**Product**
A docking station with its own tricopter, for unattended camera patrols.

**Who needs it, and why**
- Security and inspection teams at tank farms, ports and solar parks. No pilot is on site.
- Their own technicians install and service it with hand tools.
- Premium product: reliability comes before cost, but tooling must pay back at 60 stations a year.

**What it must do**
- Store, launch, recover and re-energise the aircraft with nobody present.
- Be ready to fly again within 5 minutes of landing, for at least three flights in a row.
- Accept a landing error of 75 mm in any direction.
- Offer a landing surface at least 300 mm above the ground, clear of grass and splash.

**Aircraft**
- Take-off mass up to 1.9 kg, with a stabilised camera.
- 30 minutes of hover wanted.
- Packs small for transport, without tools.

**Limits**
- Closed: 1,800 x 1,150 x 500 mm (length, width, height).
- Fully open: 2,800 mm long.
- Mass: 90 kg with the aircraft, so that four people can carry it.

**Site**
- Outdoors all year, -10 to +40 °C. Rain, dust and insects; IP53 when closed.
- Snow settles on it and people lean on it.
- Stands on a flat concrete slab, held by M8 anchors.
- 230 V mains, 600 W at most, and one network cable.

**Safety**
- People may walk up to it. It warns before it moves, and has a stop button.
- Nothing may sag or run back when power fails.

## Design

**What the brief comes down to**

Three demands pull against each other: a closed height of 500 mm, a landing surface above 300 mm, and a turnaround of 5 minutes. The aircraft with its pack stands 182 mm tall. On a fixed surface at 350 mm it would reach 532 mm before any roof, so the surface has to move.

**1. The aircraft comes out of the front on a tray**

The alternative is a roof that opens over the aircraft. The rotors span about 826 mm; with 75 mm of error each way the opening grows to some 980 mm. Rain would then fall straight onto the electrics, and the surface would still need a lift. I choose a hatch in the front and a tray that travels 900 mm out of it. The roof stays whole.

**2. Slide: two telescopic ball slides and a belt**

- Two 25 x 50 x 4 mm tubes of 6061 carry the tray. Fully out, the slides still overlap by 450 mm.
- Tray and aircraft (about 10 kg, 0.66 m beyond the rails) and the rest of the carriage (about 8 kg at 0.26 m) give roughly 85 N·m. Per beam that is 42 N·m / 6,200 mm³ = 7 MPa of the alloy's 275, so stiffness matters here, not strength. The beams sag about 0.5 mm; the slides' play and load rating at full stroke must still be worked out.
- A worm gear motor of 1.6 N·m on a pulley of 15.9 mm radius pulls 100 N. About 20 kg at a friction of 0.1 needs 20 N. The worm holds without power.

**3. Lift: a parallelogram that folds between the beams**

The tray must rise 202 mm. Stowed, only 107 mm lies between the base frame and the tray's spines, so a telescopic column would need at least three stages. Four links of 300 mm swing from 10° to 58° instead and keep the tray level.

The worst point is the stowed end, where the actuator's lever is 104 mm. Tray, aircraft and half the links (103 N) need 103 x 0.295 / 0.104 = 292 N of its 1,000 N. Raised, the lever is 300 mm. Its screw locks itself. The stowed tray rests on four adjustable bolts, which set its height for the battery change.

**4. Hatch: one actuator against the seal**

- The hatch turns down 90° and lies level under the beams.
- The seal asks 2.26 m x 40 N/m x 0.186 m = 17 N·m when shut. The 500 N actuator has a 47 mm lever there: 23 N·m.
- The actuator sits at one side, so a bonded 10 mm frame carries its torque across the hatch.
- The seal lies on a flat, braced portal plate, since a formed skin would not stay flat enough.

**5. Centring: push into a notch**

A bar pushes the two front legs until the tail leg lies in the V of the tray's nose; then two fingers close on the front legs. With the landing point set 150 mm behind the notch, a foot has 95 mm to the rim's lip at each side. At 75 mm of error that leaves 20 mm, or about 8° of yaw. Slanted wings on the fingers lead in a foot that lands near the rim.

**6. Energy: change the pack, don't wait for it**

Charging in the aircraft takes about an hour, which rules it out. A gripper draws the pack and puts it into one of four bays; three hold further packs.

- The roof falls toward the tail, so a travelling mast would strike it. The mast stands still and carries a boom with the 335 mm reach.
- The servo gives 0.33 N·m / 10 mm = 33 N, shared by two jaws. Tapered keys carry the pack, so friction need not. At a pull of 60 N their 15° flanks push each jaw back with 30 x tan 15° = 8 N, half its force; whether the rest keeps the latches pressed has to be worked out.
- Pulling with 60 N at a height of 168 mm makes 10 N·m; the aircraft's weight resists with 19 N x 0.13 m = 2.5 N·m. It would tip, so a keeper under the roof stands 1 mm above it.

**7. Aircraft**

- Each rotor carries 1.9 x 9.81 / 3 = 6.2 N. At 0.18 N·m and 7,000 rpm the shaft gives 132 W, about 10 N from a 305 mm propeller at a rotor efficiency of 0.6.
- Three rotors leave one torque unbalanced. Tilting the tail motor cancels it: 0.18 / (10 x 0.26) is about 4° of the 25° available.
- The front arms fold about slanted hinges and are locked by pull-out pins.
- The camera hangs under the belly on two direct-drive motors, which hold it level in roll and pitch.

**8. Hull, water and heat**

- Shell and tub meet in a seam at 111 mm, with a seal standing behind the joint. A bow under the roof takes snow and hands.
- The tub floats round its foot spacers with 4 mm of room. Over 30 K it grows about 1.2 mm more than the aluminium frame from the middle to the outer feet.
- Air enters low at the tail through a box that drains itself, and leaves through the hatch. Pans shield the supply and the controller from the tray's drips.
- A 100 W heater warms about 4 m² of thin skin by only some 5 K. Each pack therefore has its own warming film and takes charge only from 5 °C.

**Making 60 a year**

- *Large skins:* ASA, vacuum formed. Injection tools of this size would not pay back. The shapes need draft and generous radii; edges and holes are routed afterwards.
- *Plates, links and frames:* 6061, laser-cut, then drilled, reamed or tapped, and anodised. They stay flat, with the third dimension made by sawn tube, bar and angle. A few brackets and the drip pans are bent from 5052.
- *Deck:* 1.5 mm 5052, punched from above, so that the rounded side of its holes faces the hand.
- *Small intricate pieces and aircraft shells:* PA12, sintered without tools. Hollows need holes to let the powder out.
- *Hinge parts:* milled and reamed, as their bores set the hatch's position.
- *Bought:* slides, actuators, motors, profile rails, belt, supply, propellers and cells.

**Cables**

- The carriage's leads run in a drag chain of 38 mm radius; the tray's lead goes on up a rear link.
- The finger motors have coiled leads that follow the pusher.
- Three stop buttons in series, one at the tail and one at each side of the mouth, drop the motor supply through a relay; the radio stays alive. Their lead follows the tub's left wall and crosses behind the portal's sill.

**Assembly**

1. Base frame with posts and braces, then tub and feet.
2. Air box, supply, boards and heater.
3. Portal, hatch and hatch actuator.
4. Belt drive; then the carriage with links and slides as one unit, and the drip pans.
5. Battery changer as one unit.
6. Tray frame, deck, centring and rim.
7. Roof bow, keeper and seals; shell last.
8. Aircraft onto the deck; set rest bolts and keeper.

For service with hand tools, four screws free the shell; reaching the lift actuator between the links is still to be tried. With the tray run out and the drip pan off, the supply lifts out on its own plate.

**Check against the brief**

| Target | Verdict |
|---|---|
| Closed 1,800 x 1,150 x 500 mm | Met: about 1,620 x 1,010 x 440 over glands and feet |
| Open 2,800 mm | Met: about 2,510 over the tray, 2,630 with the tail propeller turning |
| 90 kg | To be weighed: budget 75 kg, but the pieces add up to about 80; there are no handles, so carrying it takes straps |
| Surface 300 mm up | Met: 351 |
| Landing error 75 mm | Room is there; centring to be tested |
| Ready in 5 min | To be tested as a whole cycle with nobody present: by the drives' speeds 49 s in, about 50 s for the change, 49 s out; the aircraft's restart comes on top |
| Three flights in a row | Met: four packs |
| Aircraft 1.9 kg | Thrust to be tested |
| 30 min hover | **Missed:** 72 Wh gives about 20 min at 1.6 kg, and less at 1.9 kg; a larger pack does not fit the case. Question to the buyer: is that enough, or should case, canopy and magazine grow for a pack of 72 x 30 / 20 x (1.9 / 1.6)^1.5 = 140 Wh? Its cells add 0.305 x 68 / 72 = 0.29 kg, so whether the aircraft stays within 1.9 kg with the larger case must be checked first |
| Packs small without tools | The arms fold once their pins are pulled; the folded size is still to be worked out, as tail, legs and propellers stay on |
| IP53 | To be tested; holds only with the hatch shut |
| -10 to +40 °C | To be tested, with the heater's face temperature; at +40 °C the cells are only 5 K below their usual charging limit, so the heat of sun and supply must be worked out first |
| Snow, leaning | To be tested |
| 600 W | Met: about 470 W from the mains with two packs charging, heater on and one drive moving |
| Warning and stop | Sounder to be tested for loudness outside the shut hull. Stop met by three buttons in one circuit; the one at the tail is 1.5 m behind the mouth, out of reach from the tray, so one more sits at each side of the mouth |
| People may walk up | **Missed:** links and hatch have unguarded pinch points, and the propellers are bare; see below |
| No sagging without power | Met for hatch, slide and lift, which lock themselves; the changer's reach and gripper have no brake, but move level. Its boom stays open: the screw's slope, 2 / (π x 7) = 0.09, is just under a greased nut's friction of about 0.1, so it needs a loaded test, and a brake if it creeps |
| Stabilised camera | To be tested; steadied in roll and pitch, while yaw follows the aircraft |
| M8 anchors, one network cable | Met: two 9 mm holes in each of the four feet, outside the hull; a gland for the cable |
| Cost | Not costed; the forming moulds' payback at 60 a year must be worked out before release |

A weak spot I can't accept: links and hatch have unguarded pinch points, so a risk assessment must come before use near the public. As their drives lock, halting them would not free a hand: a safety-rated presence sensor at the mouth has to cut the motor relay before anyone comes within reach. The propellers run from the aircraft's own pack, which neither relay nor stop buttons cut, so by radio the sensor must also stop them on the deck and hold off a landing. Its field and the stopping distance are still to be worked out, and whoever lingers there holds up launch and landing.

One I accept: the charger fills two packs an hour, while flights of 20 min empty nearly three, so in a long run of flights the station has to pause.

The sensor is not in the model that follows yet, and I will not release the station without it. The pack is unchanged there too; the buyer's answer must come before release, as a larger one would change aircraft and magazine.

design.py (build123d, millimetres) builds the pieces and their assembly, and ends with product, the parts list, where each made piece names the folder of its shop programs. Its other words: bodies: what moves as one, the first standing still; joins: how the copies of a body hold; joints: a tree, each at 0 in the pose drawn; stops: copies that meet at the end of a range; loops: pins that close a linkage; couples: gears, screws, belts and cables; cables: drawn only; order: each copy with the way it comes from, and how far; show: about six seconds of the product at work; limbs: a latch, tab or flap that bends as part of its piece; carries: the load of its use; yearly: how many are made in a year; spec: the ratings, loads, sizes and flows of such a product; drives: what moves each axis; tools: tool points with their payload. Part 1 of 6:

FILE: design.py
"""Docking station for a tricopter: hull with hatch, sliding carriage, lifting tray, centring, battery changer, and the drone."""

import math
from contextlib import contextmanager
from functools import cache

from build123d import *


UP, DOWN, OUT, IN, LEFT, RIGHT = (0, 0, 1), (0, 0, -1), (1, 0, 0), (-1, 0, 0), (0, 1, 0), (0, -1, 0)
SIDES = (1, -1)
CLEAR = {2: 2.4, 3: 3.4, 4: 4.5, 5: 5.5, 6: 6.6}  # ISO 273 clearance holes
PILOT = {2.2: 1.7, 2.9: 2.3, 3.9: 3.1}  # for thread-forming screws in PA12
PLAY = 0.25  # between sintered pieces that slide

# Hull. Lines: x, half width at the knuckle, height of the crown, fullness of the section
HULL = [(-1478, 176, 108, 3.6), (-1466, 208, 135, 3.6), (-1449, 241, 167, 3.4), (-1424, 276, 203, 3.2), (-1388, 311, 235, 3.1), (-1338, 345, 254, 3.1),
        (-1240, 375, 280, 3.0), (-1075, 409, 322, 3.0), (-880, 441, 369, 2.9), (-660, 466, 408, 2.9), (-450, 479, 431, 2.9), (-250, 480, 438, 3.0),
        (-50, 472, 435, 3.1), (160, 452, 424, 3.2)]
KNUCKLE_Z, TUMBLEHOME = 90, 0.03
HALF_W, WIDEST_X, SIDE_R, CORNER_R, TAIL_X = 480, -320, 4000, 230, -1465
SEAM_Z, SEAM_KINK_X, SEAM_RISE, STRIP_H = 111, -1290, 0.14, 6
SEAM_LIP, SEAM_SQUEEZE, SEAM_WEB = 1.5, 0.3, (2, 10)  # the seal under the shell's edge, and its web behind it
MOUTH_X, MOUTH_LEAN = 8, 16.5
SKIN, COLLAR_T, BOND, GLUE = 3.5, 2.8, 0.2, 0.1
SHELL_END_X = 44
COLLAR_LINE = [(-167, SEAM_Z), (-167, SEAM_Z + 3), (-47, 189, 20), (28, 365, 100), (28, 460)]
FOOT_T, FOOT_L, FOOT_W, FOOT_BAR, FOOT_WINDOW, FOOT_BOLTS = 5, 150, 158, 20, (120, 50), (45, 133)
ANCHOR_D, ANCHOR_X = 9, 35  # for M8 ground anchors, clear of the hull
FEET = [(-380, 504, 0), (-1180, 423, 10)]  # middle of the outer edge, turn
PADS, PAD_D = [(-70, s * 370) for s in SIDES], 50
TUB_Z, BILGE_INSET, CHINE_Z, TUB_DRAFT, CHINE_R, BILGE_R = FOOT_T, 40, 62, 3, 40, 15
BILGE_LEAN = math.degrees(math.atan((BILGE_INSET - (SEAM_Z - STRIP_H - CHINE_Z) * math.tan(math.radians(TUB_DRAFT))) / (CHINE_Z - TUB_Z)))
SILL_T, SILL_LINE = 1, [(-1285, 13), (-100, 13), (-155, 47), (-1235, 47)]
LUG_X, LUG_W, LUG_SCREW_Z, LUG_PAD, LUG_SQUEEZE = {"front": -300, "rear": -1000}, 50, 92, (20, 8), 1
INLET_Z, GLAND_Y, STOP_BUTTON_Y, MOUTH_STOP_X = 98, (-90, -45), 80, -70  # one stop button in the tail, and one at each side of the mouth
FLOOR_SPACER, FLOOR_HOLE_D = (10, 4), 18  # the feet are screwed to the frame through spacers; the tub lies free between, and can grow by 4 each way
AIR_HOLE_D, AIR_HOLE_Z, AIR_HOLE_PITCH, AIR_HOLES = 25, 38, 29, 9  # in the tail's bilge
DRIP_X, DRIP_L, DRIP_Y, DRIP_T, DRIP_LIP, DRIP_POST, DRIP_SCREWS = -638, 380, (205, 430), 1.5, 12, 80, [(s * 140, y) for s in SIDES for y in (245, 390)]
DRAIN_D, GUTTER_DRAINS = 8, [(DRIP_X, s * 407) for s in SIDES]
DRAINS = [(x, 100) for x in (-75, -400, -630, -1000)] + GUTTER_DRAINS

# Base frame and what stands on it
BASE_Z, BASE_T, BASE_INSET = FOOT_T + FLOOR_SPACER[1], 6, 55
FLOOR = BASE_Z + BASE_T
BASE_WINDOWS = [((-1105, -845), (-85, 175)), ((-820, -725), (-85, 175)), ((-700, -560), (-175, 175)), ((-535, -275), (-175, 175)), ((-125, -30), (-175, 175)),
                ((-1340, -1135), (85, 175)), ((-1340, -1240), (-175, -85)), ((-640, -520), (-360, -290)), ((-1085, -965), (-315, -265)),
                ((-175, -45), (-335, -245)), ((-470, -240), (245, 350)), ((-755, -645), (260, 370)), ((-455, -300), (-340, -245))]
SUPPLY_AT, SUPPLY, SUPPLY_HOLES, SUPPLY_PLATE, SUPPLY_EARS = (-700, 315), (225, 124, 41), (75, 25), (262, 100), (122, 40)
FUSES_AT, FUSES, DIODE_AT, DIODE = (-890, 310), (60, 50, 30), (-885, -300), (40, 36, 16)
CONTROLLER_AT, CONTROLLER = (-580, -325), (200, 120)
CHARGER_AT, CHARGER = (-1025, -290), (170, 90)
CONTROLLER_PLUGS = {"motor rail": (-90, -35), "logic rail": (-90, 20), "computer": (-90, -10), "charger": (-90, 2), "slide": (-72, 52), "inner end": (-55, 52), "select": (-41, 52), "reach": (-26, 52),
                    "gripper": (-12, 52), "carriage": (26, 50), "outer end": (54, 52), "left fan": (68, 52), "heater": (84, 46), "right fan": (90, 5), "hatch": (90, -30), "light strip": (76, -52),
                    "select encoder": (6, -30), "reach encoder": (24, -30)}
CHARGER_PLUGS = {"charger supply": (75, -8), "charger link": (75, -28), **{f"bay {k + 1}": (-54 + 34 * k, 36) for k in range(4)}}
BOARD_T, BOARD_EDGE, STANDOFF_H = 1.6, 5, 8
COMPUTER_AT, ROUTER_AT, HEATER_AT, CASE, HEATER = (-760, -325), (-1020, 295), (-150, 320), (100, 80, 32), (100, 70, 60)
CASE_EAR, CASE_EAR_T = 8, 2
FAN_X, FAN_Y, FAN_Z, FAN, FAN_HOLES, FAN_BORE, FILTER_T = -1412, 98, 56, (60, 25), 50, 57, 5
AIR_BOX_HALF, AIR_BOX_Z, AIR_BOX_WALL = 134, (24, 54.5), 2.5
DIN_X, DIN_L, DIN_SCREWS, BREAKER_Y, RELAY_Y, EARTH_Y, EARTH_H = -1365, 130, 55, -15, 25, -46.5, 45

# Hatch
HINGE_X, HINGE_Z, HINGE_Y, HATCH_SWING = 24, 18, 345, 90
HATCH_X, HATCH_LINE = 38, [(404, 436, 230), (424, 0, 1500)]  # corners and their radii
LINER_Z, LINER_T, PAN_H, PAN_T, PAN_DRAFT = 22, 3, 12.9, 2.9, 25
HATCH_Z = LINER_Z + LINER_T
RIB_T, RIB_W, RIB_BAR, RIB_ENDS = 10, 24, ((40, 90), 355), (385, 330)  # the hatch's frame
LINER_SLOTS = [[(110, 395), (215, 300), (215, 215)], [(150, 405), (300, 345), (345, 250)], [(245, 300), (330, 215)], [(115, 260), (175, 205)],
               [(110, 120), (200, 40)], [(150, 135), (260, 135), (370, 40)], [(240, 95), (305, 30)]]
PORTAL_X, PORTAL_T, PORTAL_BAND, SILL_Z = 3.8, 6, 16, 43
SEAL_W, SEAL_T, PORTAL_GAP, TAPE_T = 10, 10, 4.3, 6  # hollow profile and foam tape, both squeezed by 28 %
SKIN_TAPE_T, LINER_FILTER_T = 1.1, 2  # the tape lets the skin grow against the liner
BRACE_L, BRACE_T, BRACE_Y, BRACE_TOP, BRACE_BAND, BRACE_SCREW_Z, BRACE_FOOT_X = 230, 10, 410, 295, 22, (26, 285), (-110, -205)
BOW_T, BOW_TOP, BOW_R, BOW_SHOULDER_Z, BOW_FOOT, ROOF_TIE_D, ROOF_TIE_AT = 10, 378, 190, 135, (398, 423), 12, (140, 409)
BOW_X = PORTAL_X - BRACE_L - BOW_T
KNUCKLE_W, KNUCKLE_SCREWS, KNUCKLE_SCREW_Z, LEAF_W, LEAF_SCREWS = 30, 9, 24, 13.8, (52, 74)
LEAF_Y = HINGE_Y + KNUCKLE_W / 2 + 1.1
HINGE_PIN_D, HINGE_GRIP = 5.97, KNUCKLE_W + LEAF_W + 2.3
EAR_H, EAR_T, EAR_X, EAR_FOOT, EAR_SCREWS, EAR_PIN_D = 45, 4, (-18, 42), 34, [(-10, 25), (34, 25)], 6.2
HATCH_RAM_Y, HATCH_RAM_X, CRANK_X = -290, -262, 70
HATCH_RAM, LIFT_RAM = (223, 120, 6.1, 20), (342, 220, 16.1, 26)  # closed length, stroke, eye bore, eye; each keeps 10 in hand at both ends

# Slide and carriage
SLIDE_TRAVEL = 900
BEAM_Y, BEAM_W, BEAM_Z, BEAM_H, BEAM_WALL, BEAM_X, BEAM_NOSE = 161, 25, 50, 50, 4, (-460, 900), [(864, 50, 40), (900, 74, 12), (900, 100, 14)]
BEAM_IN, BEAM_OUT = BEAM_Y - BEAM_W / 2, BEAM_Y + BEAM_W / 2
BEAM_HOLE_D, BEAM_HOLE_Z, BEAM_HOLES = 31, 74, [516 + 40 * k for k in range(9)]
TEARDROP, ROLLER_AT, ROLLER_D = [(855, 56), (879, 70), (855, 70)], (888, 83), 24
RAIL_Z, RAIL_X, RAIL_H, RAIL_T, RUNNER_X, RUNNER_H = 61, (-1360, -10), 43, 17, (-460, 440), 22
RUNNER_SCREWS = [-430, -250, *[10 + 82 * k for k in range(6)]]
BEARER, BEARER_FOOT_Y, BEARER_WAYS, WAY_Z, WAY_D = (40, 70, 5), 24, (-490, 0, 490, -100, 100), FLOOR + 14.5, 16
BEARER_SCREWS = [sum(RAIL_X) / 2 + 256 * (k - 2.5) for k in range(6)]
ROUND_HOLE, SLOT_ROOM = 2, 1.5  # of each row of a slide's screws, one has a round hole and the others slots, which take up the scatter of its pitch
PLATE_T, FLOOR_PLATE_X, REAR_PLATE_X, PLATE_EDGE, SPOKES_X = 3, (550, 850), (-300, -180), 20, 700
PULLEY_X, IDLER_X, PULLEY_Z, PULLEY_TEETH, BELT_PITCH, BELT_W, BELT_T = -1262, -162, FLOOR + 1.6, 20, 5, 15, 1.7  # HTD 5M
IDLER_PIN_L, IDLER_PIN_BORE = PULLEY_Z + 20.3 - FLOOR, 5.3
IDLER_FOOT, IDLER_WASHER = (13, PULLEY_Z - FLOOR), (10, 3)  # the pin stands on its collar, which takes the belt's moment into the frame
PULLEY_PD = PULLEY_TEETH * BELT_PITCH / math.pi
PULLEY_R = PULLEY_PD / 2 - 0.57
CLAMP_X, CLAMP_Y, CLAMP_SCREWS, BUFFER_Y, BUFFER_Z, BUFFER_L, SENSOR_Y = (-270, -210), (-50, -7), (18, -36), -40, 34, 10, -60
FLAG_L, FLAG_T, FLAG_TOP, FLAG_SCREWS = 40, 2, 40, (15, 35)  # steel for the end sensors, 2 from their faces
CHAIN_Y, CHAIN_FIXED_X, CHAIN_MOVING_X, CHAIN_BEND_X, CHAIN_END, CHAIN_SCREWS, CHAIN_POST = -110, -725, -287, -770, (30, 22, 15), 4.5, 40
MOTOR_SEAT_Z, SADDLE_T, SADDLE_L, SADDLE_Y, SADDLE_FOOT, GEARBOX_HOLES = FLOOR + 33.5, 3, 80, (-32, 52), 28, [(s * 15, y) for s in SIDES for y in (-13, 35)]
SMALL_ANGLE, PORTAL_ANGLE_L, STOP_ANGLE_L = (30, 30, 4), 34, 30
DUCT_X, DUCT_Z = (-20, 440), 66

# Lift
LINK_L, LINK_W, LINK_T, LINK_ANGLE, LINK_STOWED = 300, 26, 6, 58, 10
LINK_SLOTS, LINK_SLOT_W, TIES, TIE_D = [(88, 143), (151, 218)], 16, (38, 56, 244, 262), 10
PIVOT_X, PIVOT_Z, RAM_PIVOT = (512, 857), 81, (-130, 70)
LINK_Y = BEAM_IN - 1.3 - LINK_T
AXLE_D, PIVOT_D, PIVOT_L, LINK_BORE, EYE_W, JOURNAL_D = 16, 11.96, 7.6, 14, 20, 7.96
SPIGOT_D, SPIGOT_L, SPIGOT_BORE, AXLE_THREAD, DRIVER_D = 6.97, 2.8, 7, 14, 10  # each axle is located in reamed holes
CLIP_D, CLIP_GROOVE_W, CLIP_T, CLIP_W, CLIP_LUG_W, CLIP_LUG_H, CLIP_GAP, CLIP_HOLE = 15.2, 1.1, 1, 2.2, 3.4, 3.7, 3.3, 1.7  # circlip DIN 471 16 x 1
TOP_X = [x - LINK_L * math.cos(math.radians(LINK_ANGLE)) for x in PIVOT_X]
TOP_Z = PIVOT_Z + LINK_L * math.sin(math.radians(LINK_ANGLE))
STOW_X = -SLIDE_TRAVEL - LINK_L * (math.cos(math.radians(LINK_STOWED)) - math.cos(math.radians(LINK_ANGLE)))
STOW_Z = LINK_L * (math.sin(math.radians(LINK_STOWED)) - math.sin(math.radians(LINK_ANGLE)))
REST_X = [x + STOW_X + SLIDE_TRAVEL for x in TOP_X]  # bolts on the beams, on which the lowered tray is set level

# Tray
TRAY_X, RIM_Z, RIM_TOP, RIM_RISE, RIM_RISE_X, RIM_T = 222, 322, 374, 6, (540, 680), 3
RIM_OUTER = [(865, 400, 75), (1046, 0, 170)]
RIM_INNER, RIM_LIP_Z, RIM_SLOPE, RIM_DRAFT = [(812, 353, 75), (868, 140, 220), (966, 0, 14)], 356.5, 20, 3
SPINE_L, SPINE_H, SPINE_WALL, SPINE_SCREWS = 600, 20, 3, (-280, -90, 90, 280)
FRAME_Z, FRAME_T, FRAME_X, FRAME_REAR_W, DECK_T = 344, 6, 226, 36, 1.5
DECK_Z = FRAME_Z + FRAME_T + DECK_T
DECK_LINE = [(FRAME_X, 393), (820, 393), (876, 352), (1016, 40)]
MESH_PITCH, MESH_AF = 14, 11
BEACON_X, BEACON, BEACON_FLANGE, BEACON_SCREWS, BEACON_BAR = 862, (44, 13.5), 8, 16, 20  # under the mesh, below the landed drone's sensor
DECK_SCREWS = [(236, y) for y in (-80, 0, 80)] + [(x, s * y) for x, y in ((850, 310), (950, 100)) for s in SIDES]
POST_X, POST_Y, POST_D, POST_L, BAR_Z, BAR_D, BAR_SHORT = (240, 758), 377, 10, 50, 433, 8, 7
BAR_L, SPACER_D, SPACER_L = POST_X[1] - POST_X[0] - BAR_SHORT, 14, RIM_TOP + RIM_RISE - RIM_T - DECK_Z
PUSHER_X, PUSHER_W, PUSHER_H, PUSHER_WALL, PUSHER_Z, PUSHER_HALF, PUSHER_TRAVEL = 236.5, 25, 15, 2, 354.5, 345, 351
PUSHER_SCREWS, PUSHER_HOME, FINGER_HOME = (40, 340), 347.5, 47.5  # the strokes at which they meet the centred drone's legs
FINGER_Y, FINGER_W, FINGER_TRAVEL, FINGER_SCREW_Z = 308, 20, 200, 361.4
FINGER_FLAT, FINGER_TIP = 20, (90, 351.5)  # a wing that reaches the rim, and leads in a foot that landed there
SHOE_X, SHOE_Y, SCREW_Y, GUIDE_Y, GUIDE_Z, GUIDE_D, SOCKET_L = (256, 290), (364, 393), 370.5, 386, 359.5, 6, 10
COIL_X, COIL_Y, COIL_Z, LEAD_WAY, LEAD_HOLD = 218, (58, 349), 364, 3.6, 8  # each finger's coiled lead spans from a horn on the motor block to an eye on the rim cap
HORN_FLOOR = (DECK_Z + 0.5, DECK_Z + 1.3)  # keeps the lead off the punched deck
DRIVE_X = SHOE_X[1] + PUSHER_TRAVEL
DRIVE_SCREWS = [(DRIVE_X + x, GUIDE_Y) for x in (20, 40)]
GUIDE_L = DRIVE_X - SHOE_X[0] + 2 * SOCKET_L
DRIVE_WAY = (DRIVE_X + 60, SCREW_Y)
N20, N20_SCREW_D, N20_LEAD, N20_NUT, N20_WALL = (32, 10, 12), 5, 2, (8, 10), 6

# Drone, about the middle of its body at the height of its feet
DRONE_X = 737
BODY_R, BELLY_Z, WAIST_Z, SKIRT_H, CROWN_Z, WALL = 102, 80, 141, 3, 181, 2
BODY_SCREWS = [(a * 70, b * 48) for a in SIDES for b in SIDES]
BELLY_SCREWS, BELLY_SEAT_Z = [(a * 52, b * 48) for a in SIDES for b in SIDES], (105, 108)
ARM_TURN, ARM_Z, ARM_W, ARM_H, ARM_END, ROTOR_R, POD_TIP = 117.7, 128, 50, 24, 266, 295, 350
FOLD_R, FOLD_SLANT, FOLD_Z, FOLD_KNUCKLE, FOLD_RANGE = 156, 32, 113, (9, 10, 20), 212
TONGUE_UP, TONGUE_SPAN, TONGUE_W, ARM_WAY_Z = (14, 22), (-15, 17), 10, 123  # above the hinge and across the seam; it locks the spread arm
LOCK_PIN_AT, LOCK_PIN, LOCK_BORE, TONGUE_SCREW_AT, SEAM_GROOVE = (25.7, -9), (4, 25), 4.3, (24.3, 10), (2, 0.6)
FOLD_LOOP_R = 15  # the arm's leads make one loose turn in the body
SEAM_TIP = 43  # along the hinge; the slanted seam's point ends in a flat, not in a feather edge
LENS_X, TAIL_LENS_AT, LAMP = ROTOR_R + 19, (256, 109), (8, 6, 3)
BOOM_END, BOOM_W, BOOM_Z, BULKHEAD_T, TILT_Z, TAIL_ROTOR_X, TAIL_SEAT_Z = 226, 26, (94, 140), 6, 110, 259, 128
MOTOR_D, MOTOR_H, MOTOR_HOLES, PROP_HUB, PROP_SCREWS = 44, 22, 8.85, (20, 7), 6
BLADE = [(7, 13, 18), (30, 21, 20), (60, 28, 16), (102, 22, 10), (138, 14, 7), (152, 6, 6)]  # radius, chord, pitch angle; the tail's tips stay 5 outside the body at any tilt
PROP_TURNS = {"left": -42, "right": -20, "tail": 92}
LEG_T, LEG_Z, LEG_FLANGE, LEG_EYE_D, LEG_EYE, TAIL_LEG_EYE = 10, 114, 3, 3.5, (5, 77), (227, 72)
LEG_LINE = [(-13, 112), (14, 112), (8, 82), (-2, 45), (-11, 4), (-11, 0), (-29, 0), (-29, 3), (-21, 7), (-13, 48), (-6, 84)]
TAIL_LEG_LINE = [(204, 91), (236, 91), (240, 80), (226, 45), (217, 16), (224.5, 8), (224.5, 0), (194, 0), (194, 3), (202, 7), (215, 48), (218, 76)]  # its heel lies in the rim's notch
TAIL_LEG_SCREWS, TAIL_PAD_Z, TAIL_FLANGE = (184, 196), 91, 8
FLIGHT_BOARD, FLIGHT_Z, ESC, ESC_R, ESC_Z = (70, 70), 108, (16, 28, 6), 58, 106
RADIO_X, RADIO_Z, SEEKER_X, SEEKER = (-22, 18), (92, 102), BEACON_X - DRONE_X, (12, 14)
FLIGHT_PLUGS = {"pack": (22, 0), "tail": (30, -14), "left": (-16, 29), "right": (-16, -29), "receiver": (18, 30), "tilt": (20, -30), "lidar": (-30, 0), "flow": (6, -30), "gimbal": (1, 30),
                "throttles": (-30, 16), "radio": (-30, -13), "beacon sensor": (-12, 15)}
GIMBAL_Z, ROLL_X, PITCH_X, GIMBAL_MOTOR, GIMBAL_HOLES, GIMBAL_SCREWS = 30, 58, -12, (26, 14), 7, [(x, s * 13) for x in (-15, 15) for s in SIDES]
CAMERA_X, CAMERA_W, CAMERA_H, LENS_D, YOKE_T = (-50, 22), 48, 46, 30, 3
MICRO_SERVO, SERVO = (23, 12, 22.5, 6, 4, 4.8, 2), (40, 20, 36, 10, 7, 6, 3)  # case l, w, h; output from the end; ears below the top; spline; its screw
TILT_SERVO_X, TILT_SEAT_D, TILT_SEAT_L = 212, 16, 10  # for two bearings 688
TILT_SHAFT_X, TILT_SCREW_X, SPLINE_TEETH = (216, 244), 239, {4.8: 21, 6: 25}  # the servos' standard splines

# Battery pack, about the middle of its nose
PACK_L, PACK_W, PACK_H, PACK_WALL, PACK_RIB, PACK_GRIP = 148, 62, 27, 1.6, 2, 26
PACK_BARB, BARB_H, LATCH_ROOT, LATCH_Z, LATCH_T, LATCH_SLIT, LATCH_TURN, BUTTON_X, BUTTON_H = (34, 39), 1.5, 3, (-9.5, -0.5), 2.1, 0.8, 5, 18, 1.6
KEY_AT, KEY, KEY_DEPTH, KEY_TAPER, LEAD_IN = (11.5, 4.5), (13, 5), 2.2, 15, 1.1  # by which the jaws carry it
PACK_AT, PLUG_Y, PLUG, SOCKET_W, HOUSING_R = (-97, 0, 168), -23.5, (10, 8, 22), 10, 97
CELLS, CELLS_Y, CELL_BOARD_X = (143, 43.5, 21.7), 25, (44, 120)  # four cells 21700, their board beside them

# Battery changer, about the gripper's face as it waits
REACH, SELECT, OVERRUN, JAW_TRAVEL = 335, 126, 3, 15  # both axes run on past the drone, so that its place can be taught
GRIP_X, GRIP_Z = DRONE_X + PACK_AT[0] + STOW_X - REACH, DECK_Z + PACK_AT[2] + STOW_Z
BAY_X, BAY_PITCH, BAY_TOP, MAGAZINE_HALF = PACK_L + 5, 30.5, -33.5, 37  # a pack in the gripper passes the noses of the stored ones
BAYS = [BAY_TOP - BAY_PITCH * k for k in range(4)]
MAGAZINE_Z, MAGAZINE_RIB, ARM_Y, ARM_TUBE, ARM_X = sum(BAYS) / 4, 14, -68, (25, 50, 4), (-138, 287)
MAGAZINE_SCREWS = [(BAY_X + x, MAGAZINE_Z + s * 14) for x in (45, 120) for s in SIDES]
ARM_POST, ARM_POST_SCREWS, ARM_SCREWS = (40, 20, 125), 12, (11, 14)
SHELF_X, SHELF_Y, SHELF_Z, SHELF_TOP, SHELF_SCREWS = (55, 135), -25, -PACK_H / 2 - 0.5, 11, [(70, 4), (120, 4)]
KEEPER_X, KEEPER_Z, KEEPER_W, KEEPER_T, KEEPER_SCREWS = GRIP_X + REACH + PACK_L + 22, GRIP_Z + PACK_H / 2 + 1, 36, 6, (12, 397)
BRIDGE_Z, BRIDGE_T, BRIDGE_X, BRIDGE_HALF, BRIDGE_POST_D = 130, 10, (-930, -825), 265, 16
BRIDGE_POSTS = [(x, s * 250) for x in (-915, -840) for s in SIDES]
MAST_X, MAST, MAST_SCREWS, MAST_HOLES = -850, (30, 15, 174 + OVERRUN), 8, [12 + 25 * k for k in range(7)]
MINI_RAIL, MINI_BLOCK, MINI_HOLES, MINI_THREAD = (12, 8), (45.4, 27, 13), 10, 3.5  # profile rail 12 with long block (MGN12H), M3 x 3.5 deep on 20 x 20
BLOCK_SCREW_SUNK = 1  # below the boom's face, so that the screws enter the block by 3
BOOM_Y, BOOM_T, BOOM_X, HEEL_X, REACH_Z, REACH_BLOCK_X, REACH_SCREW_Y, HEAD_L = 92, 10, (-181, 290), -95, 17, -85, 64, 48
SELECT_BLOCK_Z, SELECT_SCREW, SELECT_NUT_Z = -26, (-897, 126), -30
MAST_Y = BOOM_Y + BOOM_T + MINI_BLOCK[2]
REACH_RAIL_X, REACH_RAIL_HOLES = (-108, 277), [-90.5 + 25 * k for k in range(15)]
REACH_RAIL_SCREWS = REACH_RAIL_HOLES[2::2]
NUT_ANGLE, NUT_ANGLE_L, MOTOR_ANGLE = (40, 40, 4), 30, (50, 50, 4)
MOTOR_ANGLE_X = REACH_BLOCK_X - HEAD_L / 2
END_BLOCK_X = REACH_BLOCK_X + HEAD_L / 2 + REACH + OVERRUN
NEMA, NEMA_L, NEMA_HOLES, NEMA_PILOT, TR_D, TR_NUT = 42, 34, 15.5, 22, 8, (22, 3.5, 10.2, 15, 8)  # NEMA 17; nut: flange, its height, barrel, length, screws' radius
ENCODER = (32, 10)
PINION_X, MODULE, PINION_TEETH, RACK_Z, RACK_BACK, BOX_X, BOX_HALF = -33, 1, 20, (-10, -2), 15, (-66, -1), 29
JAW_Y, JAW_T, JAW_ROOT_T, PAD_T, PAD_AT, HEAD_Z = 46, 8, 16, 2, (12, -4), (-1.7, 3)
BOX_SCREWS, SERVO_SCREWS = [(x, s * 20) for x in (-4.5, -62) for s in SIDES], [(PINION_X + x, s * 5) for x in (14.65, -34.85) for s in SIDES]


# Features that many pieces share

def level(z):
    return Plane.XY.offset(z)


def side(y):
    """The x-z plane at y; it faces -y."""
    return Plane.XZ.offset(-y)


def across(x):
    return Plane.YZ.offset(x)


def about(half):
    return -half, half


def corners(x, y, at=(0, 0)):
    return [(at[0] + a * x, at[1] + b * y) for a in SIDES for b in SIDES]


def outline(x, y):
    return [(x[0], y[0]), (x[1], y[0]), (x[1], y[1]), (x[0], y[1])]


def on(z, points):
    return [(x, y, z) for x, y in points]


def block(x, y, z, mode=Mode.ADD):
    with Locations((min(x), min(y), min(z))):
        Box(abs(x[1] - x[0]), abs(y[1] - y[0]), abs(z[1] - z[0]), align=Align.MIN, mode=mode)


def pocket(x, y, z):
    block(x, y, z, Mode.SUBTRACT)


def boss(d, points, way, length, mode=Mode.ADD):
    with Locations(*[Location(Plane(p, z_dir=way)) for p in points]):
        Cylinder(d / 2, length, align=(Align.CENTER, Align.CENTER, Align.MIN), mode=mode)


def drill(d, points, way, depth):
    boss(d, points, way, depth, Mode.SUBTRACT)


def blind(d, points, way, depth):
    """A hole to be tapped, with the tap drill's run-out beyond the thread."""
    pitch = {3: 0.5, 4: 0.7, 5: 0.8}[d]
    drill(d, points, way, depth)
    drill(d - pitch, points, way, depth + 2 * pitch)


def slotted_row(size, xs, z, depth):
    """Clearance for a row of screws along x, from y = 0 inward: one round hole locates, the others are slots."""
    with BuildSketch(side(0), mode=Mode.PRIVATE) as row:
        with Locations((xs[ROUND_HOLE], z)):
            Circle(CLEAR[size] / 2)
        with Locations(*[(x, z) for k, x in enumerate(xs) if k != ROUND_HOLE]):
            SlotCenterToCenter(SLOT_ROOM, CLEAR[size])
    extrude(row.sketch, amount=depth, dir=LEFT, mode=Mode.SUBTRACT)


def countersink(size, points, way, depth, sunk=0):
    """For an ISO 10642 head, flush or sunk so deep."""
    drill(CLEAR[size], points, way, depth)
    with Locations(*[Location(Plane(p, z_dir=way)) for p in points]):
        Cone(1.12 * size + sunk + 0.05, 0.05, 1.12 * size + sunk, align=(Align.CENTER, Align.CENTER, Align.MIN), mode=Mode.SUBTRACT)


def rounded(points):
    """A face through corners (x, y) or (x, y, radius)."""
    with BuildSketch(mode=Mode.PRIVATE) as face:
        turn = sum(a[0] * b[1] - b[0] * a[1] for a, b in zip(points, points[1:] + points[:1]))
        Polygon(*[p[:2] for p in (points if turn > 0 else points[::-1])], align=None)
        for p in points:
            if len(p) > 2:
                fillet(face.vertices().sort_by_distance((*p[:2], 0))[0], p[2])
    return face.sketch


def both_sides(half):
    """The corners of a half outline, then their mirror images about the x axis."""
    return half + [(p[0], -p[1], *p[2:]) for p in half[::-1] if p[1]]


def window(x, y, r):
    with Locations((sum(x) / 2, sum(y) / 2)):
        RectangleRounded(x[1] - x[0], y[1] - y[0], r, mode=Mode.SUBTRACT)


def turned(half_section):
    """A body of revolution about z through (radius, z)."""
    with BuildPart(mode=Mode.PRIVATE) as part:
        with BuildSketch(Plane.XZ):
            add(rounded(half_section))
        revolve(axis=Axis.Z)
    return part.part


def angle_bar(size, length):
    """Stock angle along x, its corner on the axis, its legs toward +y and +z."""
    w, h, t = size
    with BuildPart(mode=Mode.PRIVATE) as bar:
        with BuildSketch(Plane.YZ):
            Polygon((0, 0), (w, 0), (w, t), (t, t), (t, h), (0, h), align=None)
        extrude(amount=length / 2, both=True)
    return bar.part


def mirrored(shape, plane=Plane.XZ):
    with BuildPart() as part:
        add(shape)
        mirror(about=plane, mode=Mode.REPLACE)
    return part.part


# Hull

@cache
def hull_guides():
    knots = [0.0]
    for a, b in zip(HULL, HULL[1:]):
        knots.append(knots[-1] + math.dist(a[:3], b[:3]) ** 0.75)
    lines = Edge.make_spline([r[:3] for r in HULL], parameters=knots)
    fullness = Edge.make_spline([(k, r[3], 0) for k, r in zip(knots, HULL)], parameters=knots)
    return lines.geom_adaptor(), fullness.geom_adaptor(), knots[-1]


def hull_face(u, v):
    """A point of the outer face: u from the tail (0) to the mouth (1), v from the right knuckle (0) over the crown to the left one (1)."""
    lines, fullness, end = hull_guides()
    x, half, crown = lines.Value(u * end).Coord()
    n = fullness.Value(u * end).Y()
    c, s = -math.cos(math.pi * v), abs(math.sin(math.pi * v))
    r = (abs(c) ** n + s ** n) ** (-1 / n)
    return Vector(x, half * r * c * (1 - TUMBLEHOME * r * s), KNUCKLE_Z + (crown - KNUCKLE_Z) * r * s)


def hull_point(u, v, out=0.0):
    """The same on a face that lies further out by out, in the same section."""
    along = hull_face(min(u + 1e-4, 1), v) - hull_face(max(u - 1e-4, 0), v)
    normal = along.cross(hull_face(u, min(v + 1e-4, 1)) - hull_face(u, max(v - 1e-4, 0))).normalized()
    in_section = Vector(0, normal.Y, normal.Z)
    return hull_face(u, v) + in_section * (out / in_section.length ** 2)


def solve(rising, value, low=0.0, high=1.0):
    for _ in range(30):
        middle = (low + high) / 2
        low, high = (middle, high) if rising(middle) < value else (low, middle)
    return middle


def hull_station(x):
    return solve(lambda u: hull_face(u, 0).X, x)


@cache
def hull(out=0.0, first=0.0, ribs=33, count=25):
    """The upper hull as a solid, lofted through its sections."""
    sections = []
    for i in range(ribs):
        points = [hull_point(first + (1 - first) * i / (ribs - 1), k / (count - 1), out) for k in range(count)]
        points[0].Z = points[-1].Z = KNUCKLE_Z
        sections.append(Wire([Edge.make_spline(points, parameters=list(range(count))), Edge.make_line(points[-1], points[0])]))
    return Solid.make_loft(sections)


def collar_hull(out):
    return hull(out, hull_station(COLLAR_LINE[0][0] - 30), 7)


def mouth_x(z):
    return MOUTH_X + z * math.tan(math.radians(MOUTH_LEAN))


def seam(lower=0.0):
    """The line between shell and tub, seen from the side, from behind the tail to the mouth."""
    z = SEAM_Z - lower
    return [(TAIL_X - 30, z + (SEAM_KINK_X - TAIL_X + 30) * SEAM_RISE), (SEAM_KINK_X, z), (mouth_x(z), z)]


def flank(x, inset=0.0):
    return HALF_W - SIDE_R + math.sqrt((SIDE_R - inset) ** 2 - (x - WIDEST_X) ** 2)


def plan(inset, front):
    """The hull's outline at the seam, drawn in by inset: a straight tail, two corners and two long arcs."""
    lean = math.asin((WIDEST_X - TAIL_X - CORNER_R) / (SIDE_R - CORNER_R))
    x, y, r = TAIL_X + CORNER_R, HALF_W - SIDE_R + (SIDE_R - CORNER_R) * math.cos(lean), CORNER_R - inset
    with BuildSketch(mode=Mode.PRIVATE) as face:
        with BuildLine():
            for s in SIDES:
                shoulder = (x - r * math.sin(lean), s * (y + r * math.cos(lean)))
                RadiusArc((x - r, s * y), shoulder, s * r)
                RadiusArc(shoulder, (front, s * flank(front, inset)), s * (SIDE_R - inset))
            Line((x - r, y), (x - r, -y))
            Line((front, flank(front, inset)), (front, -flank(front, inset)))
        make_face()
    return face.sketch


def wall_inset(z, depth=0.0):
    """How far the tub's upper wall lies inside the plan at height z, depth under its outer face."""
    return (SEAM_Z - STRIP_H - z) * math.tan(math.radians(TUB_DRAFT)) + depth / math.cos(math.radians(TUB_DRAFT))


def bilge_inset(z, depth=0.0):
    return BILGE_INSET - (z - TUB_Z) * math.tan(math.radians(BILGE_LEAN)) + depth / math.cos(math.radians(BILGE_LEAN))


@cache
def tub_body(depth, top=150):
    chine = solve(lambda z: wall_inset(z, depth) - bilge_inset(z, depth), 0, TUB_Z, top)
    with BuildPart(mode=Mode.PRIVATE) as body:
        for z, inset in ((TUB_Z + depth, bilge_inset(TUB_Z + depth, depth)), (chine, wall_inset(chine, depth)), (top, wall_inset(top, depth))):
            with BuildSketch(level(z)):
                add(plan(inset, 110 - inset))
        loft(ruled=True)
        for z, r in ((chine, CHINE_R), (TUB_Z + depth, BILGE_R)):
            fillet([e for e in body.edges().filter_by_position(Axis.Z, z - 0.01, z + 0.01) if e.center().X < 0], r - depth)
    return body.part


def foot_places():
    return [Location((x, s * y, 0), (0, 0, turn if s > 0 else 180 - turn)) for x, y, turn in FEET for s in SIDES]


def ground_screws():
    return [tuple((at * Pos(s * FOOT_BOLTS[0], -FOOT_BOLTS[1])).position)[:2] for at in foot_places() for s in SIDES] + PADS


def wall_spot(x, s, depth=0.0):
    """A plane on the tub's side wall at the height of the lug screws; it faces outward."""
    heading, tilt = math.asin((x - WIDEST_X) / SIDE_R), math.radians(TUB_DRAFT)
    r = SIDE_R - wall_inset(LUG_SCREW_Z)
    way = Vector(math.sin(heading) * math.cos(tilt), s * math.cos(heading) * math.cos(tilt), -math.sin(tilt))
    point = Vector(WIDEST_X + r * math.sin(heading), s * (HALF_W - SIDE_R + r * math.cos(heading)), LUG_SCREW_Z)
    return Plane(point - way * depth, x_dir=(math.cos(heading), -s * math.sin(heading), 0), z_dir=way)


def tail_spot(y):
    tilt = math.radians(TUB_DRAFT)
    return Plane((TAIL_X + wall_inset(INLET_Z), y, INLET_Z), x_dir=LEFT, z_dir=(-math.cos(tilt), 0, -math.sin(tilt)))


def tail_holes():
    return [*[(y, 20.5) for y in GLAND_Y], (STOP_BUTTON_Y, 16.2)]


def bilge_spot(y, z, depth=0.0):
    """A plane on the tail's bilge; it faces outward."""
    lean = math.radians(BILGE_LEAN)
    return Plane((TAIL_X + bilge_inset(z, depth), y, z), x_dir=LEFT, z_dir=(-math.cos(lean), 0, -math.sin(lean)))


def air_inlets():
    return [bilge_spot((k - (AIR_HOLES - 1) / 2) * AIR_HOLE_PITCH, AIR_HOLE_Z) for k in range(AIR_HOLES)]


def shell_outline():
    return rounded([*seam()[:2], (SHELL_END_X, SEAM_Z), (SHELL_END_X, 500), (TAIL_X - 30, 500)])


def collar_outline():
    top = COLLAR_LINE[-1][1]
    return rounded([COLLAR_LINE[0], (mouth_x(SEAM_Z), SEAM_Z), (mouth_x(top), top), *COLLAR_LINE[:0:-1]])


def tub_outline():
    return rounded([*seam(STRIP_H), (MOUTH_X, 0), (TAIL_X - 30, 0)])


@cache
def make_shell():
    with BuildPart() as shell:
        with BuildSketch(Plane.XZ):
            add(shell_outline())
        extrude(amount=HALF_W + 20, both=True)
        add(hull(), mode=Mode.INTERSECT)
        add(hull(-SKIN), mode=Mode.SUBTRACT)
    return shell.part


@cache
def make_collar():
    with BuildPart() as collar:
        with BuildSketch(Plane.XZ):
            add(collar_outline())
        extrude(amount=HALF_W + 20, both=True)
        add(collar_hull(BOND + COLLAR_T), mode=Mode.INTERSECT)
        add(collar_hull(BOND), mode=Mode.SUBTRACT)
    return collar.part


@cache
def make_tub():
    with BuildPart() as tub:
        with BuildSketch(Plane.XZ):
            add(tub_outline())
        extrude(amount=HALF_W + 20, both=True)
        add(tub_body(0), mode=Mode.INTERSECT)
        add(tub_body(SKIN), mode=Mode.SUBTRACT)
        drill(FLOOR_HOLE_D, on(TUB_Z, ground_screws()), UP, SKIN)
        drill(DRAIN_D, on(TUB_Z, DRAINS), UP, SKIN)
        drill(AIR_HOLE_D, [inlet.offset(1).origin for inlet in air_inlets()], -air_inlets()[0].z_dir, 2 * SKIN)
        for spot in [wall_spot(x, s) for x in LUG_X.values() for s in SIDES]:
            countersink(4, [spot.origin], -spot.z_dir, 2 * SKIN)
        for y, d in tail_holes():
            drill(d, [tail_spot(y).offset(1).origin], -tail_spot(y).z_dir, 2 * SKIN)
        for spot in [wall_spot(MOUTH_STOP_X, s) for s in SIDES]:
            drill(16.2, [spot.offset(1).origin], -spot.z_dir, 2 * SKIN)
    return tub.part


def seam_band(low, high):
    """As wide as the wall, between two lines that lie so far below the seam."""
    with BuildPart(mode=Mode.PRIVATE) as band:
        with BuildSketch(level(SEAM_Z - 2 * STRIP_H)):
            add(plan(0, 60))
            add(plan(SKIN - 0.4, 70), mode=Mode.SUBTRACT)
        extrude(amount=60)
        with BuildSketch(Plane.XZ):
            add(rounded(seam(low) + seam(high)[::-1]))
        extrude(amount=HALF_W + 20, both=True, mode=Mode.INTERSECT)
    return band.part


@cache
def make_light_strip():
    return seam_band(STRIP_H, SEAM_LIP)


@cache
def make_seam_seal():
    """The shell stands on its foot and presses on its web, which stands up behind the joint as far as the portal."""
    (thickness, height), back = SEAM_WEB, lambda lower: [*seam(lower)[:2], (PORTAL_X, SEAM_Z - lower)]
    with BuildPart() as web:
        with BuildSketch(Plane.XZ):
            add(rounded(back(SEAM_LIP - 0.5) + back(-height)[::-1]))
        extrude(amount=HALF_W + 20, both=True)
        add(hull(SEAM_SQUEEZE - SKIN), mode=Mode.INTERSECT)
    with BuildPart() as foot:
        with BuildSketch(Plane.XZ):
            add(rounded(back(SEAM_LIP) + back(-SEAM_SQUEEZE)[::-1]))
        extrude(amount=HALF_W + 20, both=True)
        with BuildSketch(level(KNUCKLE_Z)):
            add(plan(1, 60))
        extrude(amount=60, mode=Mode.INTERSECT)
    with BuildPart() as seal:
        add([web.part, foot.part, seam_band(SEAM_LIP, -SEAM_SQUEEZE)])
        add(hull(-SKIN - thickness), mode=Mode.SUBTRACT)
    return seal.part


@cache
def make_left_sill():
    """Skid strip on the bilge."""
    low, high = SILL_LINE[0][1] - 2, SILL_LINE[2][1] + 2
    with BuildPart() as band:
        with BuildSketch(across(WIDEST_X)):
            add(rounded([(HALF_W - bilge_inset(z, -out), z) for z, out in ((low, 0), (low, SILL_T), (high, SILL_T), (high, 0))]))
        revolve(axis=Axis((WIDEST_X, HALF_W - SIDE_R, 0), UP))
        with BuildSketch(side(HALF_W)):
            add(rounded(SILL_LINE))
        extrude(amount=HALF_W, mode=Mode.INTERSECT)
    with BuildPart() as sill:
        thicken(band.faces().filter_by(GeomType.CONE).sort_by(Axis.Y)[0], amount=-SILL_T)
    return sill.part


@cache
def make_right_sill():
    return mirrored(make_left_sill())


def lug_spot(x, s):
    return wall_spot(x, s, SKIN + LUG_PAD[1] - LUG_SQUEEZE)


def shell_lug(x):
    """Bonded in the shell; it hangs behind the seal and the tub's wall, and takes a screw from there."""
    spot, y, low = lug_spot(x, 1), flank(x), SEAM_Z + SEAM_WEB[1] + 2
    with BuildPart() as lug:
        block((x - LUG_W / 2, x + LUG_W / 2), (y - 30, y + 10), (low, low + 30))
        add(hull(-SKIN - BOND), mode=Mode.INTERSECT)
        with BuildSketch(spot):
            Rectangle(LUG_W / 2, 90)
        extrude(amount=-14)
        block((x - LUG_W, x + LUG_W), (y - 50, y + 20), (LUG_SCREW_Z - 10, low + 30), Mode.INTERSECT)
        drill(5, [spot.origin], -spot.z_dir, 12)  # M4 heat-set insert
    return lug.part


@cache
def make_left_front_lug():
    return shell_lug(LUG_X["front"])


@cache
def make_right_front_lug():
    return mirrored(make_left_front_lug())


@cache
def make_left_rear_lug():
    return shell_lug(LUG_X["rear"])


@cache
def make_right_rear_lug():
    return mirrored(make_left_rear_lug())


@cache
def make_foot():
    with BuildPart() as foot:
        with BuildSketch():
            RectangleRounded(FOOT_L, FOOT_W, 22, align=(Align.CENTER, Align.MAX))
            window(about(FOOT_WINDOW[0] / 2), (-FOOT_BAR - FOOT_WINDOW[1], -FOOT_BAR), 12)
        extrude(amount=FOOT_T)
        drill(ANCHOR_D, [(s * ANCHOR_X, -FOOT_BAR / 2, 0) for s in SIDES], UP, FOOT_T)
        countersink(5, [(s * FOOT_BOLTS[0], -FOOT_BOLTS[1], 0) for s in SIDES], UP, FOOT_T)
    return foot.part


@cache
def make_ground_pad():
    with BuildPart() as pad:
        with BuildSketch():
            Circle(PAD_D / 2)
        extrude(amount=FOOT_T)
        countersink(5, [(0, 0, 0)], UP, FOOT_T)
    return pad.part


def board_holes(size, at=(0, 0)):
    """At the corners, and in the middle of sides over 150 long."""
    x, y = size[0] / 2 - BOARD_EDGE, size[1] / 2 - BOARD_EDGE
    return corners(x, y, at) + [(at[0], at[1] + s * y) for s in SIDES if size[0] > 150]


CASES = {"Computer": (COMPUTER_AT, CASE), "Router": (ROUTER_AT, CASE), "Heater": (HEATER_AT, HEATER), "Fuse block": (FUSES_AT, FUSES), "Blocking diode": (DIODE_AT, DIODE)}


def case_holes(at, size):
    return [(at[0] + s * (size[0] / 2 + CASE_EAR), at[1]) for s in SIDES]


def base_holes():
    """Where things are screwed to the base frame."""
    stop = BUFFER_L + 19
    return {
        "bearers": [(x, s * (BEAM_OUT + RAIL_T + BEARER_FOOT_Y)) for x in BEARER_SCREWS for s in SIDES],
        "saddle": [(PULLEY_X + s * 27, y) for s in SIDES for y in (SADDLE_Y[0] - 19, SADDLE_Y[1] + 19)],
        "stops": [(x, BUFFER_Y + s * 9) for x in (CLAMP_X[1] + stop, CLAMP_X[0] - SLIDE_TRAVEL - stop) for s in SIDES],
        "portal": [(PORTAL_X - 19, a * HINGE_Y + s * KNUCKLE_SCREWS) for a in SIDES for s in SIDES],
        "ear": [(HATCH_RAM_X + x, HATCH_RAM_Y + y) for x, y in EAR_SCREWS],
        "sensors": [(sum(CLAMP_X) / 2 - k * SLIDE_TRAVEL + s * 9, SENSOR_Y) for k in (0, 1) for s in SIDES],
        "boards": board_holes(CONTROLLER, CONTROLLER_AT) + board_holes(CHARGER, CHARGER_AT),
        "cases": [p for case in CASES.values() for p in case_holes(*case)],
        "supply": corners(*SUPPLY_EARS, SUPPLY_AT),
        "pans": [(DRIP_X + s * x, s * y) for s in SIDES for x, y in DRIP_SCREWS],
        "braces": [(x, s * BRACE_Y) for s in SIDES for x in BRACE_FOOT_X],
        "chain": [(CHAIN_FIXED_X, CHAIN_Y + s * CHAIN_SCREWS) for s in SIDES],
        "din": [(DIN_X, s * DIN_SCREWS) for s in SIDES],
        "earth": [(DIN_X + 10, -105)],
    }


@cache
def make_base_frame():
    holes = base_holes()
    with BuildPart() as frame:
        with BuildSketch(level(BASE_Z)):
            add(plan(BASE_INSET, PORTAL_X))
            for x, y in BASE_WINDOWS:
                window(x, y, 15)
            with Locations(*GUTTER_DRAINS):
                Circle(12, mode=Mode.SUBTRACT)
        extrude(amount=BASE_T)
        drill(5, on(BASE_Z, ground_screws() + holes["bearers"] + [(IDLER_X, 0)]), UP, BASE_T)
        drill(4, on(BASE_Z, [p for k in ("saddle", "stops", "portal", "ear", "cases", "supply", "pans", "din", "earth") for p in holes[k]]), UP, BASE_T)
        drill(3, on(BASE_Z, holes["sensors"] + holes["boards"] + holes["chain"]), UP, BASE_T)
        countersink(4, on(BASE_Z, holes["braces"]), UP, BASE_T)
        countersink(5, on(BASE_Z, BRIDGE_POSTS), UP, BASE_T)
    return frame.part


@cache
def make_supply_plate():
    """The supply is screwed to it from below, and comes out with it from above."""
    with BuildPart() as plate:
        with BuildSketch():
            RectangleRounded(*SUPPLY_PLATE, 6)
            window(about(SUPPLY_HOLES[0] - 15), about(SUPPLY_PLATE[1] / 2 - 15), 10)
        extrude(amount=PLATE_T)
        countersink(4, on(0, corners(*SUPPLY_HOLES)), UP, PLATE_T)
        drill(CLEAR[4], on(0, corners(*SUPPLY_EARS)), UP, PLATE_T)
    return plate.part


@cache
def make_drip_pan():
    """Roofs the electrics under the stowed tray, and sheds its water into the bilge. About its middle in x, on its underside."""
    t, (inner, outer), half = DRIP_T, DRIP_Y, DRIP_L / 2
    with BuildPart() as pan:
        with BuildSketch(Plane.YZ):
            add(rounded([(inner, DRIP_LIP), (inner, 0, 2 * t), (outer - t, 0, t), (outer - t, t - DRIP_LIP), (outer, t - DRIP_LIP), (outer, t, 2 * t), (inner + t, t, t), (inner + t, DRIP_LIP)]))
        extrude(amount=half - 2 * t, both=True)
        with BuildSketch(side(outer - 2 * t)):
            add(rounded([(-half, DRIP_LIP), (-half, 0, 2 * t), (half, 0, 2 * t), (half, DRIP_LIP), (half - t, DRIP_LIP), (half - t, t, t), (t - half, t, t), (t - half, DRIP_LIP)]))
        extrude(amount=outer - inner - 4 * t)
        drill(CLEAR[4], on(0, DRIP_SCREWS), UP, t)
    return pan.part

def fan_places():
    return [Location(Plane((FAN_X, s * FAN_Y, FAN_Z), x_dir=LEFT, z_dir=OUT)) for s in SIDES]


def fan_screws(z):
    return [(at * Pos(*p, z)).position for at in fan_places() for p in corners(FAN_HOLES / 2, FAN_HOLES / 2)[::3]]


@cache
def make_air_box():
    """Bonded over the inlets in the tail. Its floor drains back out of them; filters and fans sit on its front."""
    (low, high), wall, top = AIR_BOX_Z, AIR_BOX_WALL, FAN_Z + FAN[0] / 2 + 4
    rear = lambda z, depth: (TAIL_X + bilge_inset(z, SKIN + depth), z)
    with BuildPart() as box:
        with BuildSketch(Plane.XZ):
            add(rounded([rear(low, GLUE), (FAN_X, low), (FAN_X, top), (FAN_X - 12, top), rear(high, GLUE)]))
        extrude(amount=AIR_BOX_HALF, both=True)
        with BuildSketch(Plane.XZ):
            add(rounded([rear(low + wall, -1), (FAN_X - wall, low + wall + 0.5), (FAN_X - wall, top - wall), (FAN_X - 11, top - wall), rear(high - 4, -1)]))
        extrude(amount=AIR_BOX_HALF - wall, both=True, mode=Mode.SUBTRACT)
        boss(9, fan_screws(0), IN, 11)
        drill(FAN_BORE, [at.position for at in fan_places()], IN, wall)
        drill(PILOT[3.9], fan_screws(0), IN, 10)
    return box.part


# Hatch

def hatch_outline(inset=0.0, rear=HATCH_X):
    with BuildSketch(mode=Mode.PRIVATE) as face:
        add(rounded(both_sides([(rear - inset, HATCH_LINE[0][1]), *HATCH_LINE])))
        if inset:
            offset(amount=-inset)
    return face.sketch


def doorway(inset, bottom):
    """The shut hatch's outline drawn in by inset, on the y-z plane, down to the height bottom."""
    lift = HINGE_Z - HINGE_X
    return Pos(0, lift) * Rot(0, 0, 90) * hatch_outline(inset, bottom - lift)


@cache
def pan_body(depth, above=0.0):
    draft = math.radians(PAN_DRAFT)
    with BuildPart(mode=Mode.PRIVATE) as body:
        with BuildSketch(level(LINER_Z + above)):
            add(hatch_outline(depth / math.cos(draft) - above * math.tan(draft), HATCH_X - 40))
        extrude(amount=depth - PAN_H - above, taper=PAN_DRAFT)
        fillet([e for e in body.edges().group_by(Axis.Z)[0] if e.center().X > HATCH_X], 8 - depth)
    return body.part


@cache
def make_hatch_skin():
    with BuildPart() as skin:
        add(pan_body(0))
        add(pan_body(PAN_T), mode=Mode.SUBTRACT)
        pocket((HATCH_X - 60, HATCH_X), about(HALF_W), (0, HATCH_Z))
    return skin.part


def leaf_screws():
    return [(x, s * (LEAF_Y + LEAF_W / 2)) for x in LEAF_SCREWS for s in SIDES]


def crank_screws():
    return [(CRANK_X + x, HATCH_RAM_Y + y) for x, y in EAR_SCREWS]


@cache
def make_hatch_liner():
    """The fans' air leaves by its slots, and out of the shut hatch's lower edge."""
    with BuildPart() as liner:
        with BuildSketch(level(LINER_Z)):
            add(hatch_outline())
            for line in LINER_SLOTS:
                for a, b in [(Vector(p[0], s * p[1]), Vector(q[0], s * q[1])) for p, q in zip(line, line[1:]) for s in SIDES]:
                    with Locations((a + b) / 2):
                        SlotOverall((b - a).length - 8, 5, rotation=math.degrees(math.atan2(b.Y - a.Y, b.X - a.X)), mode=Mode.SUBTRACT)
        extrude(amount=LINER_T)
        countersink(4, on(HATCH_Z, leaf_screws()), DOWN, LINER_T)
        drill(CLEAR[4], on(HATCH_Z, crank_screws()), DOWN, LINER_T)
    return liner.part


@cache
def hatch_frame_outline():
    ((rear, front), half), y, w = RIB_BAR, -crank_screws()[0][1], RIB_W / 2
    middle, outer = RIB_ENDS
    return rounded(both_sides([(rear, half, 4), (front, half, 4), (front, y + w, 25), (outer, y + w, 8), (outer, y - w, 8), (front, y - w, 25), (front, w, 25), (middle, w, 8)]))


@cache
def make_hatch_frame():
    """Bonded between liner and skin: it takes the crank's screws, and carries their torque across the hatch."""
    with BuildPart() as frame:
        with BuildSketch(level(LINER_Z - RIB_T)):
            add(hatch_frame_outline())
        extrude(amount=RIB_T)
        drill(4, on(LINER_Z, crank_screws()), DOWN, RIB_T)
    return frame.part


@cache
def make_hatch_filter():
    """Stuck behind the liner's slots, against dust and insects."""
    with BuildPart() as mat:
        with BuildSketch(level(LINER_Z)):
            add(hatch_outline(8, RIB_BAR[0][1] + 10))
            add(hatch_frame_outline(), mode=Mode.SUBTRACT)
        extrude(amount=-LINER_FILTER_T)
    return mat.part


@cache
def make_frame_tape():
    with BuildPart() as tape:
        with BuildSketch(level(LINER_Z - RIB_T)):
            add(hatch_frame_outline())
        extrude(amount=-SKIN_TAPE_T)
    return tape.part


@cache
def make_rim_tape():
    with BuildPart() as tape:
        with BuildSketch(level(LINER_Z)):
            add(hatch_outline())
            add(hatch_outline(3, HATCH_X - 10), mode=Mode.SUBTRACT)
        extrude(amount=-SKIN_TAPE_T)
    return tape.part


def roof_section(x, gap, foot):
    """The inside of the shell at x, drawn in by gap, on the y-z plane down to the height foot; and its two lower corners."""
    u, depth = hull_station(x), SKIN + gap
    start = solve(lambda v: hull_point(u, v, -depth).Z, foot, 0, 0.5)
    arch = [(p.Y, p.Z) for p in (hull_point(u, start + (1 - 2 * start) * k / 24, -depth) for k in range(25))]
    with BuildSketch(mode=Mode.PRIVATE) as face:
        with BuildLine():
            for k in range(0, 24, 2):
                ThreePointArc(*arch[k:k + 3])
            Line(arch[-1], arch[0])
        make_face()
    return face.sketch, arch[0], arch[-1]


def mouth_section(gap):
    """The inside of shell and tub at the portal, drawn in by gap, on the y-z plane."""
    x, depth = PORTAL_X + PORTAL_T / 2, SKIN + gap
    (roof, right, left), floor = roof_section(x, gap, SEAM_Z + 2), TUB_Z + depth
    chine = solve(lambda z: wall_inset(z, depth) - bilge_inset(z, depth), 0, TUB_Z, SEAM_Z)
    lower = [(flank(x, bilge_inset(floor, depth)), floor, BILGE_R - depth), (flank(x, wall_inset(chine, depth)), chine, CHINE_R - depth)]
    with BuildSketch(mode=Mode.PRIVATE) as face:
        add(roof)
        add(rounded([right, *[(-y, z, r) for y, z, r in lower[::-1]], *lower, left]))
    return face.sketch


def brace_screws(x):
    """Through portal or bow, into the side braces and the roof ties."""
    return [(x, s * y, z) for s in SIDES for y, z in (*[(BRACE_Y, z) for z in BRACE_SCREW_Z], ROOF_TIE_AT)]


@cache
def make_portal_tape():
    """Stuck round the portal's edge; shell and tub squeeze it."""
    with BuildPart() as tape:
        with BuildSketch(across(PORTAL_X)):
            add(mouth_section(PORTAL_GAP - TAPE_T))
            add(mouth_section(PORTAL_GAP), mode=Mode.SUBTRACT)
        extrude(amount=PORTAL_T)
    return tape.part


@cache
def make_portal():
    """The frame inside the mouth that carries the hinges and the seal."""
    with BuildPart() as portal:
        with BuildSketch(across(PORTAL_X)):
            add(mouth_section(PORTAL_GAP))
            add(doorway(PORTAL_BAND, SILL_Z), mode=Mode.SUBTRACT)
        extrude(amount=PORTAL_T)
        drill(CLEAR[4], [(PORTAL_X, y, KNUCKLE_SCREW_Z) for _, y in base_holes()["portal"]], OUT, PORTAL_T)
        countersink(4, brace_screws(PORTAL_X + PORTAL_T), IN, PORTAL_T)
    return portal.part


@cache
def make_hatch_seal():
    with BuildPart() as seal:
        with BuildSketch(across(PORTAL_X + PORTAL_T)):
            add(doorway(PORTAL_BAND - 1 - SEAL_W, SILL_Z - 1 - SEAL_W))
            add(doorway(PORTAL_BAND - 1, SILL_Z - 1), mode=Mode.SUBTRACT)
        extrude(amount=SEAL_T)
        fillet(seal.faces().sort_by(Axis.X)[-1].edges(), 3)
    return seal.part


@cache
def make_side_brace():
    """Stands on the base frame between portal and roof bow, and holds both upright. About its middle in y."""
    rear, front, band = BOW_X + BOW_T, PORTAL_X, BRACE_BAND
    (x0, x1), (z0, z1) = (rear + band, front - band), (FLOOR + band, BRACE_TOP - band)
    with BuildPart() as brace:
        with BuildSketch(side(BRACE_T / 2)):
            add(rounded(outline((rear, front), (FLOOR, BRACE_TOP))))
            add(rounded([(x0, z0 + band, 8), (x1 - band, z1, 8), (x0, z1, 8)]), mode=Mode.SUBTRACT)
            add(rounded([(x0 + band, z0, 8), (x1, z0, 8), (x1, z1 - band, 8)]), mode=Mode.SUBTRACT)
        extrude(amount=BRACE_T)
        for x, way in ((rear, OUT), (front, IN)):
            blind(4, [(x, 0, z) for z in BRACE_SCREW_Z], way, 12)
        blind(4, [(x, 0, FLOOR) for x in BRACE_FOOT_X], UP, 12)
    return brace.part


def keeper_screws(x):
    return [(x, s * KEEPER_SCREWS[0], KEEPER_SCREWS[1]) for s in SIDES]


@cache
def make_roof_bow():
    """Carries the roof under snow or a hand, and the drone's keeper."""
    (roof, right, left), (inner, outer), half = roof_section(BOW_X + BOW_T / 2, PORTAL_GAP, BOW_SHOULDER_Z), BOW_FOOT, BRACE_Y - BRACE_T / 2
    opening = [(inner, 0), (inner, 45), (half, 70), (half, BOW_TOP, BOW_R)]
    with BuildPart() as bow:
        with BuildSketch(across(BOW_X)):
            add(roof)
            add(rounded([right, (-outer, FLOOR), (outer, FLOOR), left]))
            add(rounded(opening + [(-y, *rest) for y, *rest in opening[::-1]]), mode=Mode.SUBTRACT)
        extrude(amount=BOW_T)
        drill(CLEAR[4], brace_screws(BOW_X), OUT, BOW_T)
        drill(4, keeper_screws(BOW_X), OUT, BOW_T)
    return bow.part


@cache
def make_bow_tape():
    x = BOW_X + BOW_T / 2
    with BuildPart() as tape:
        with BuildSketch(across(BOW_X)):
            add(roof_section(x, PORTAL_GAP - TAPE_T, BOW_SHOULDER_Z + 5)[0])
            add(roof_section(x, PORTAL_GAP, BOW_SHOULDER_Z)[0], mode=Mode.SUBTRACT)
        extrude(amount=BOW_T)
    return tape.part


@cache
def make_roof_tie():
    with BuildPart() as tie:
        boss(ROOF_TIE_D, [(0, 0, 0)], UP, BRACE_L)
        blind(4, [(0, 0, 0)], UP, 12)
        blind(4, [(0, 0, BRACE_L)], DOWN, 12)
    return tie.part
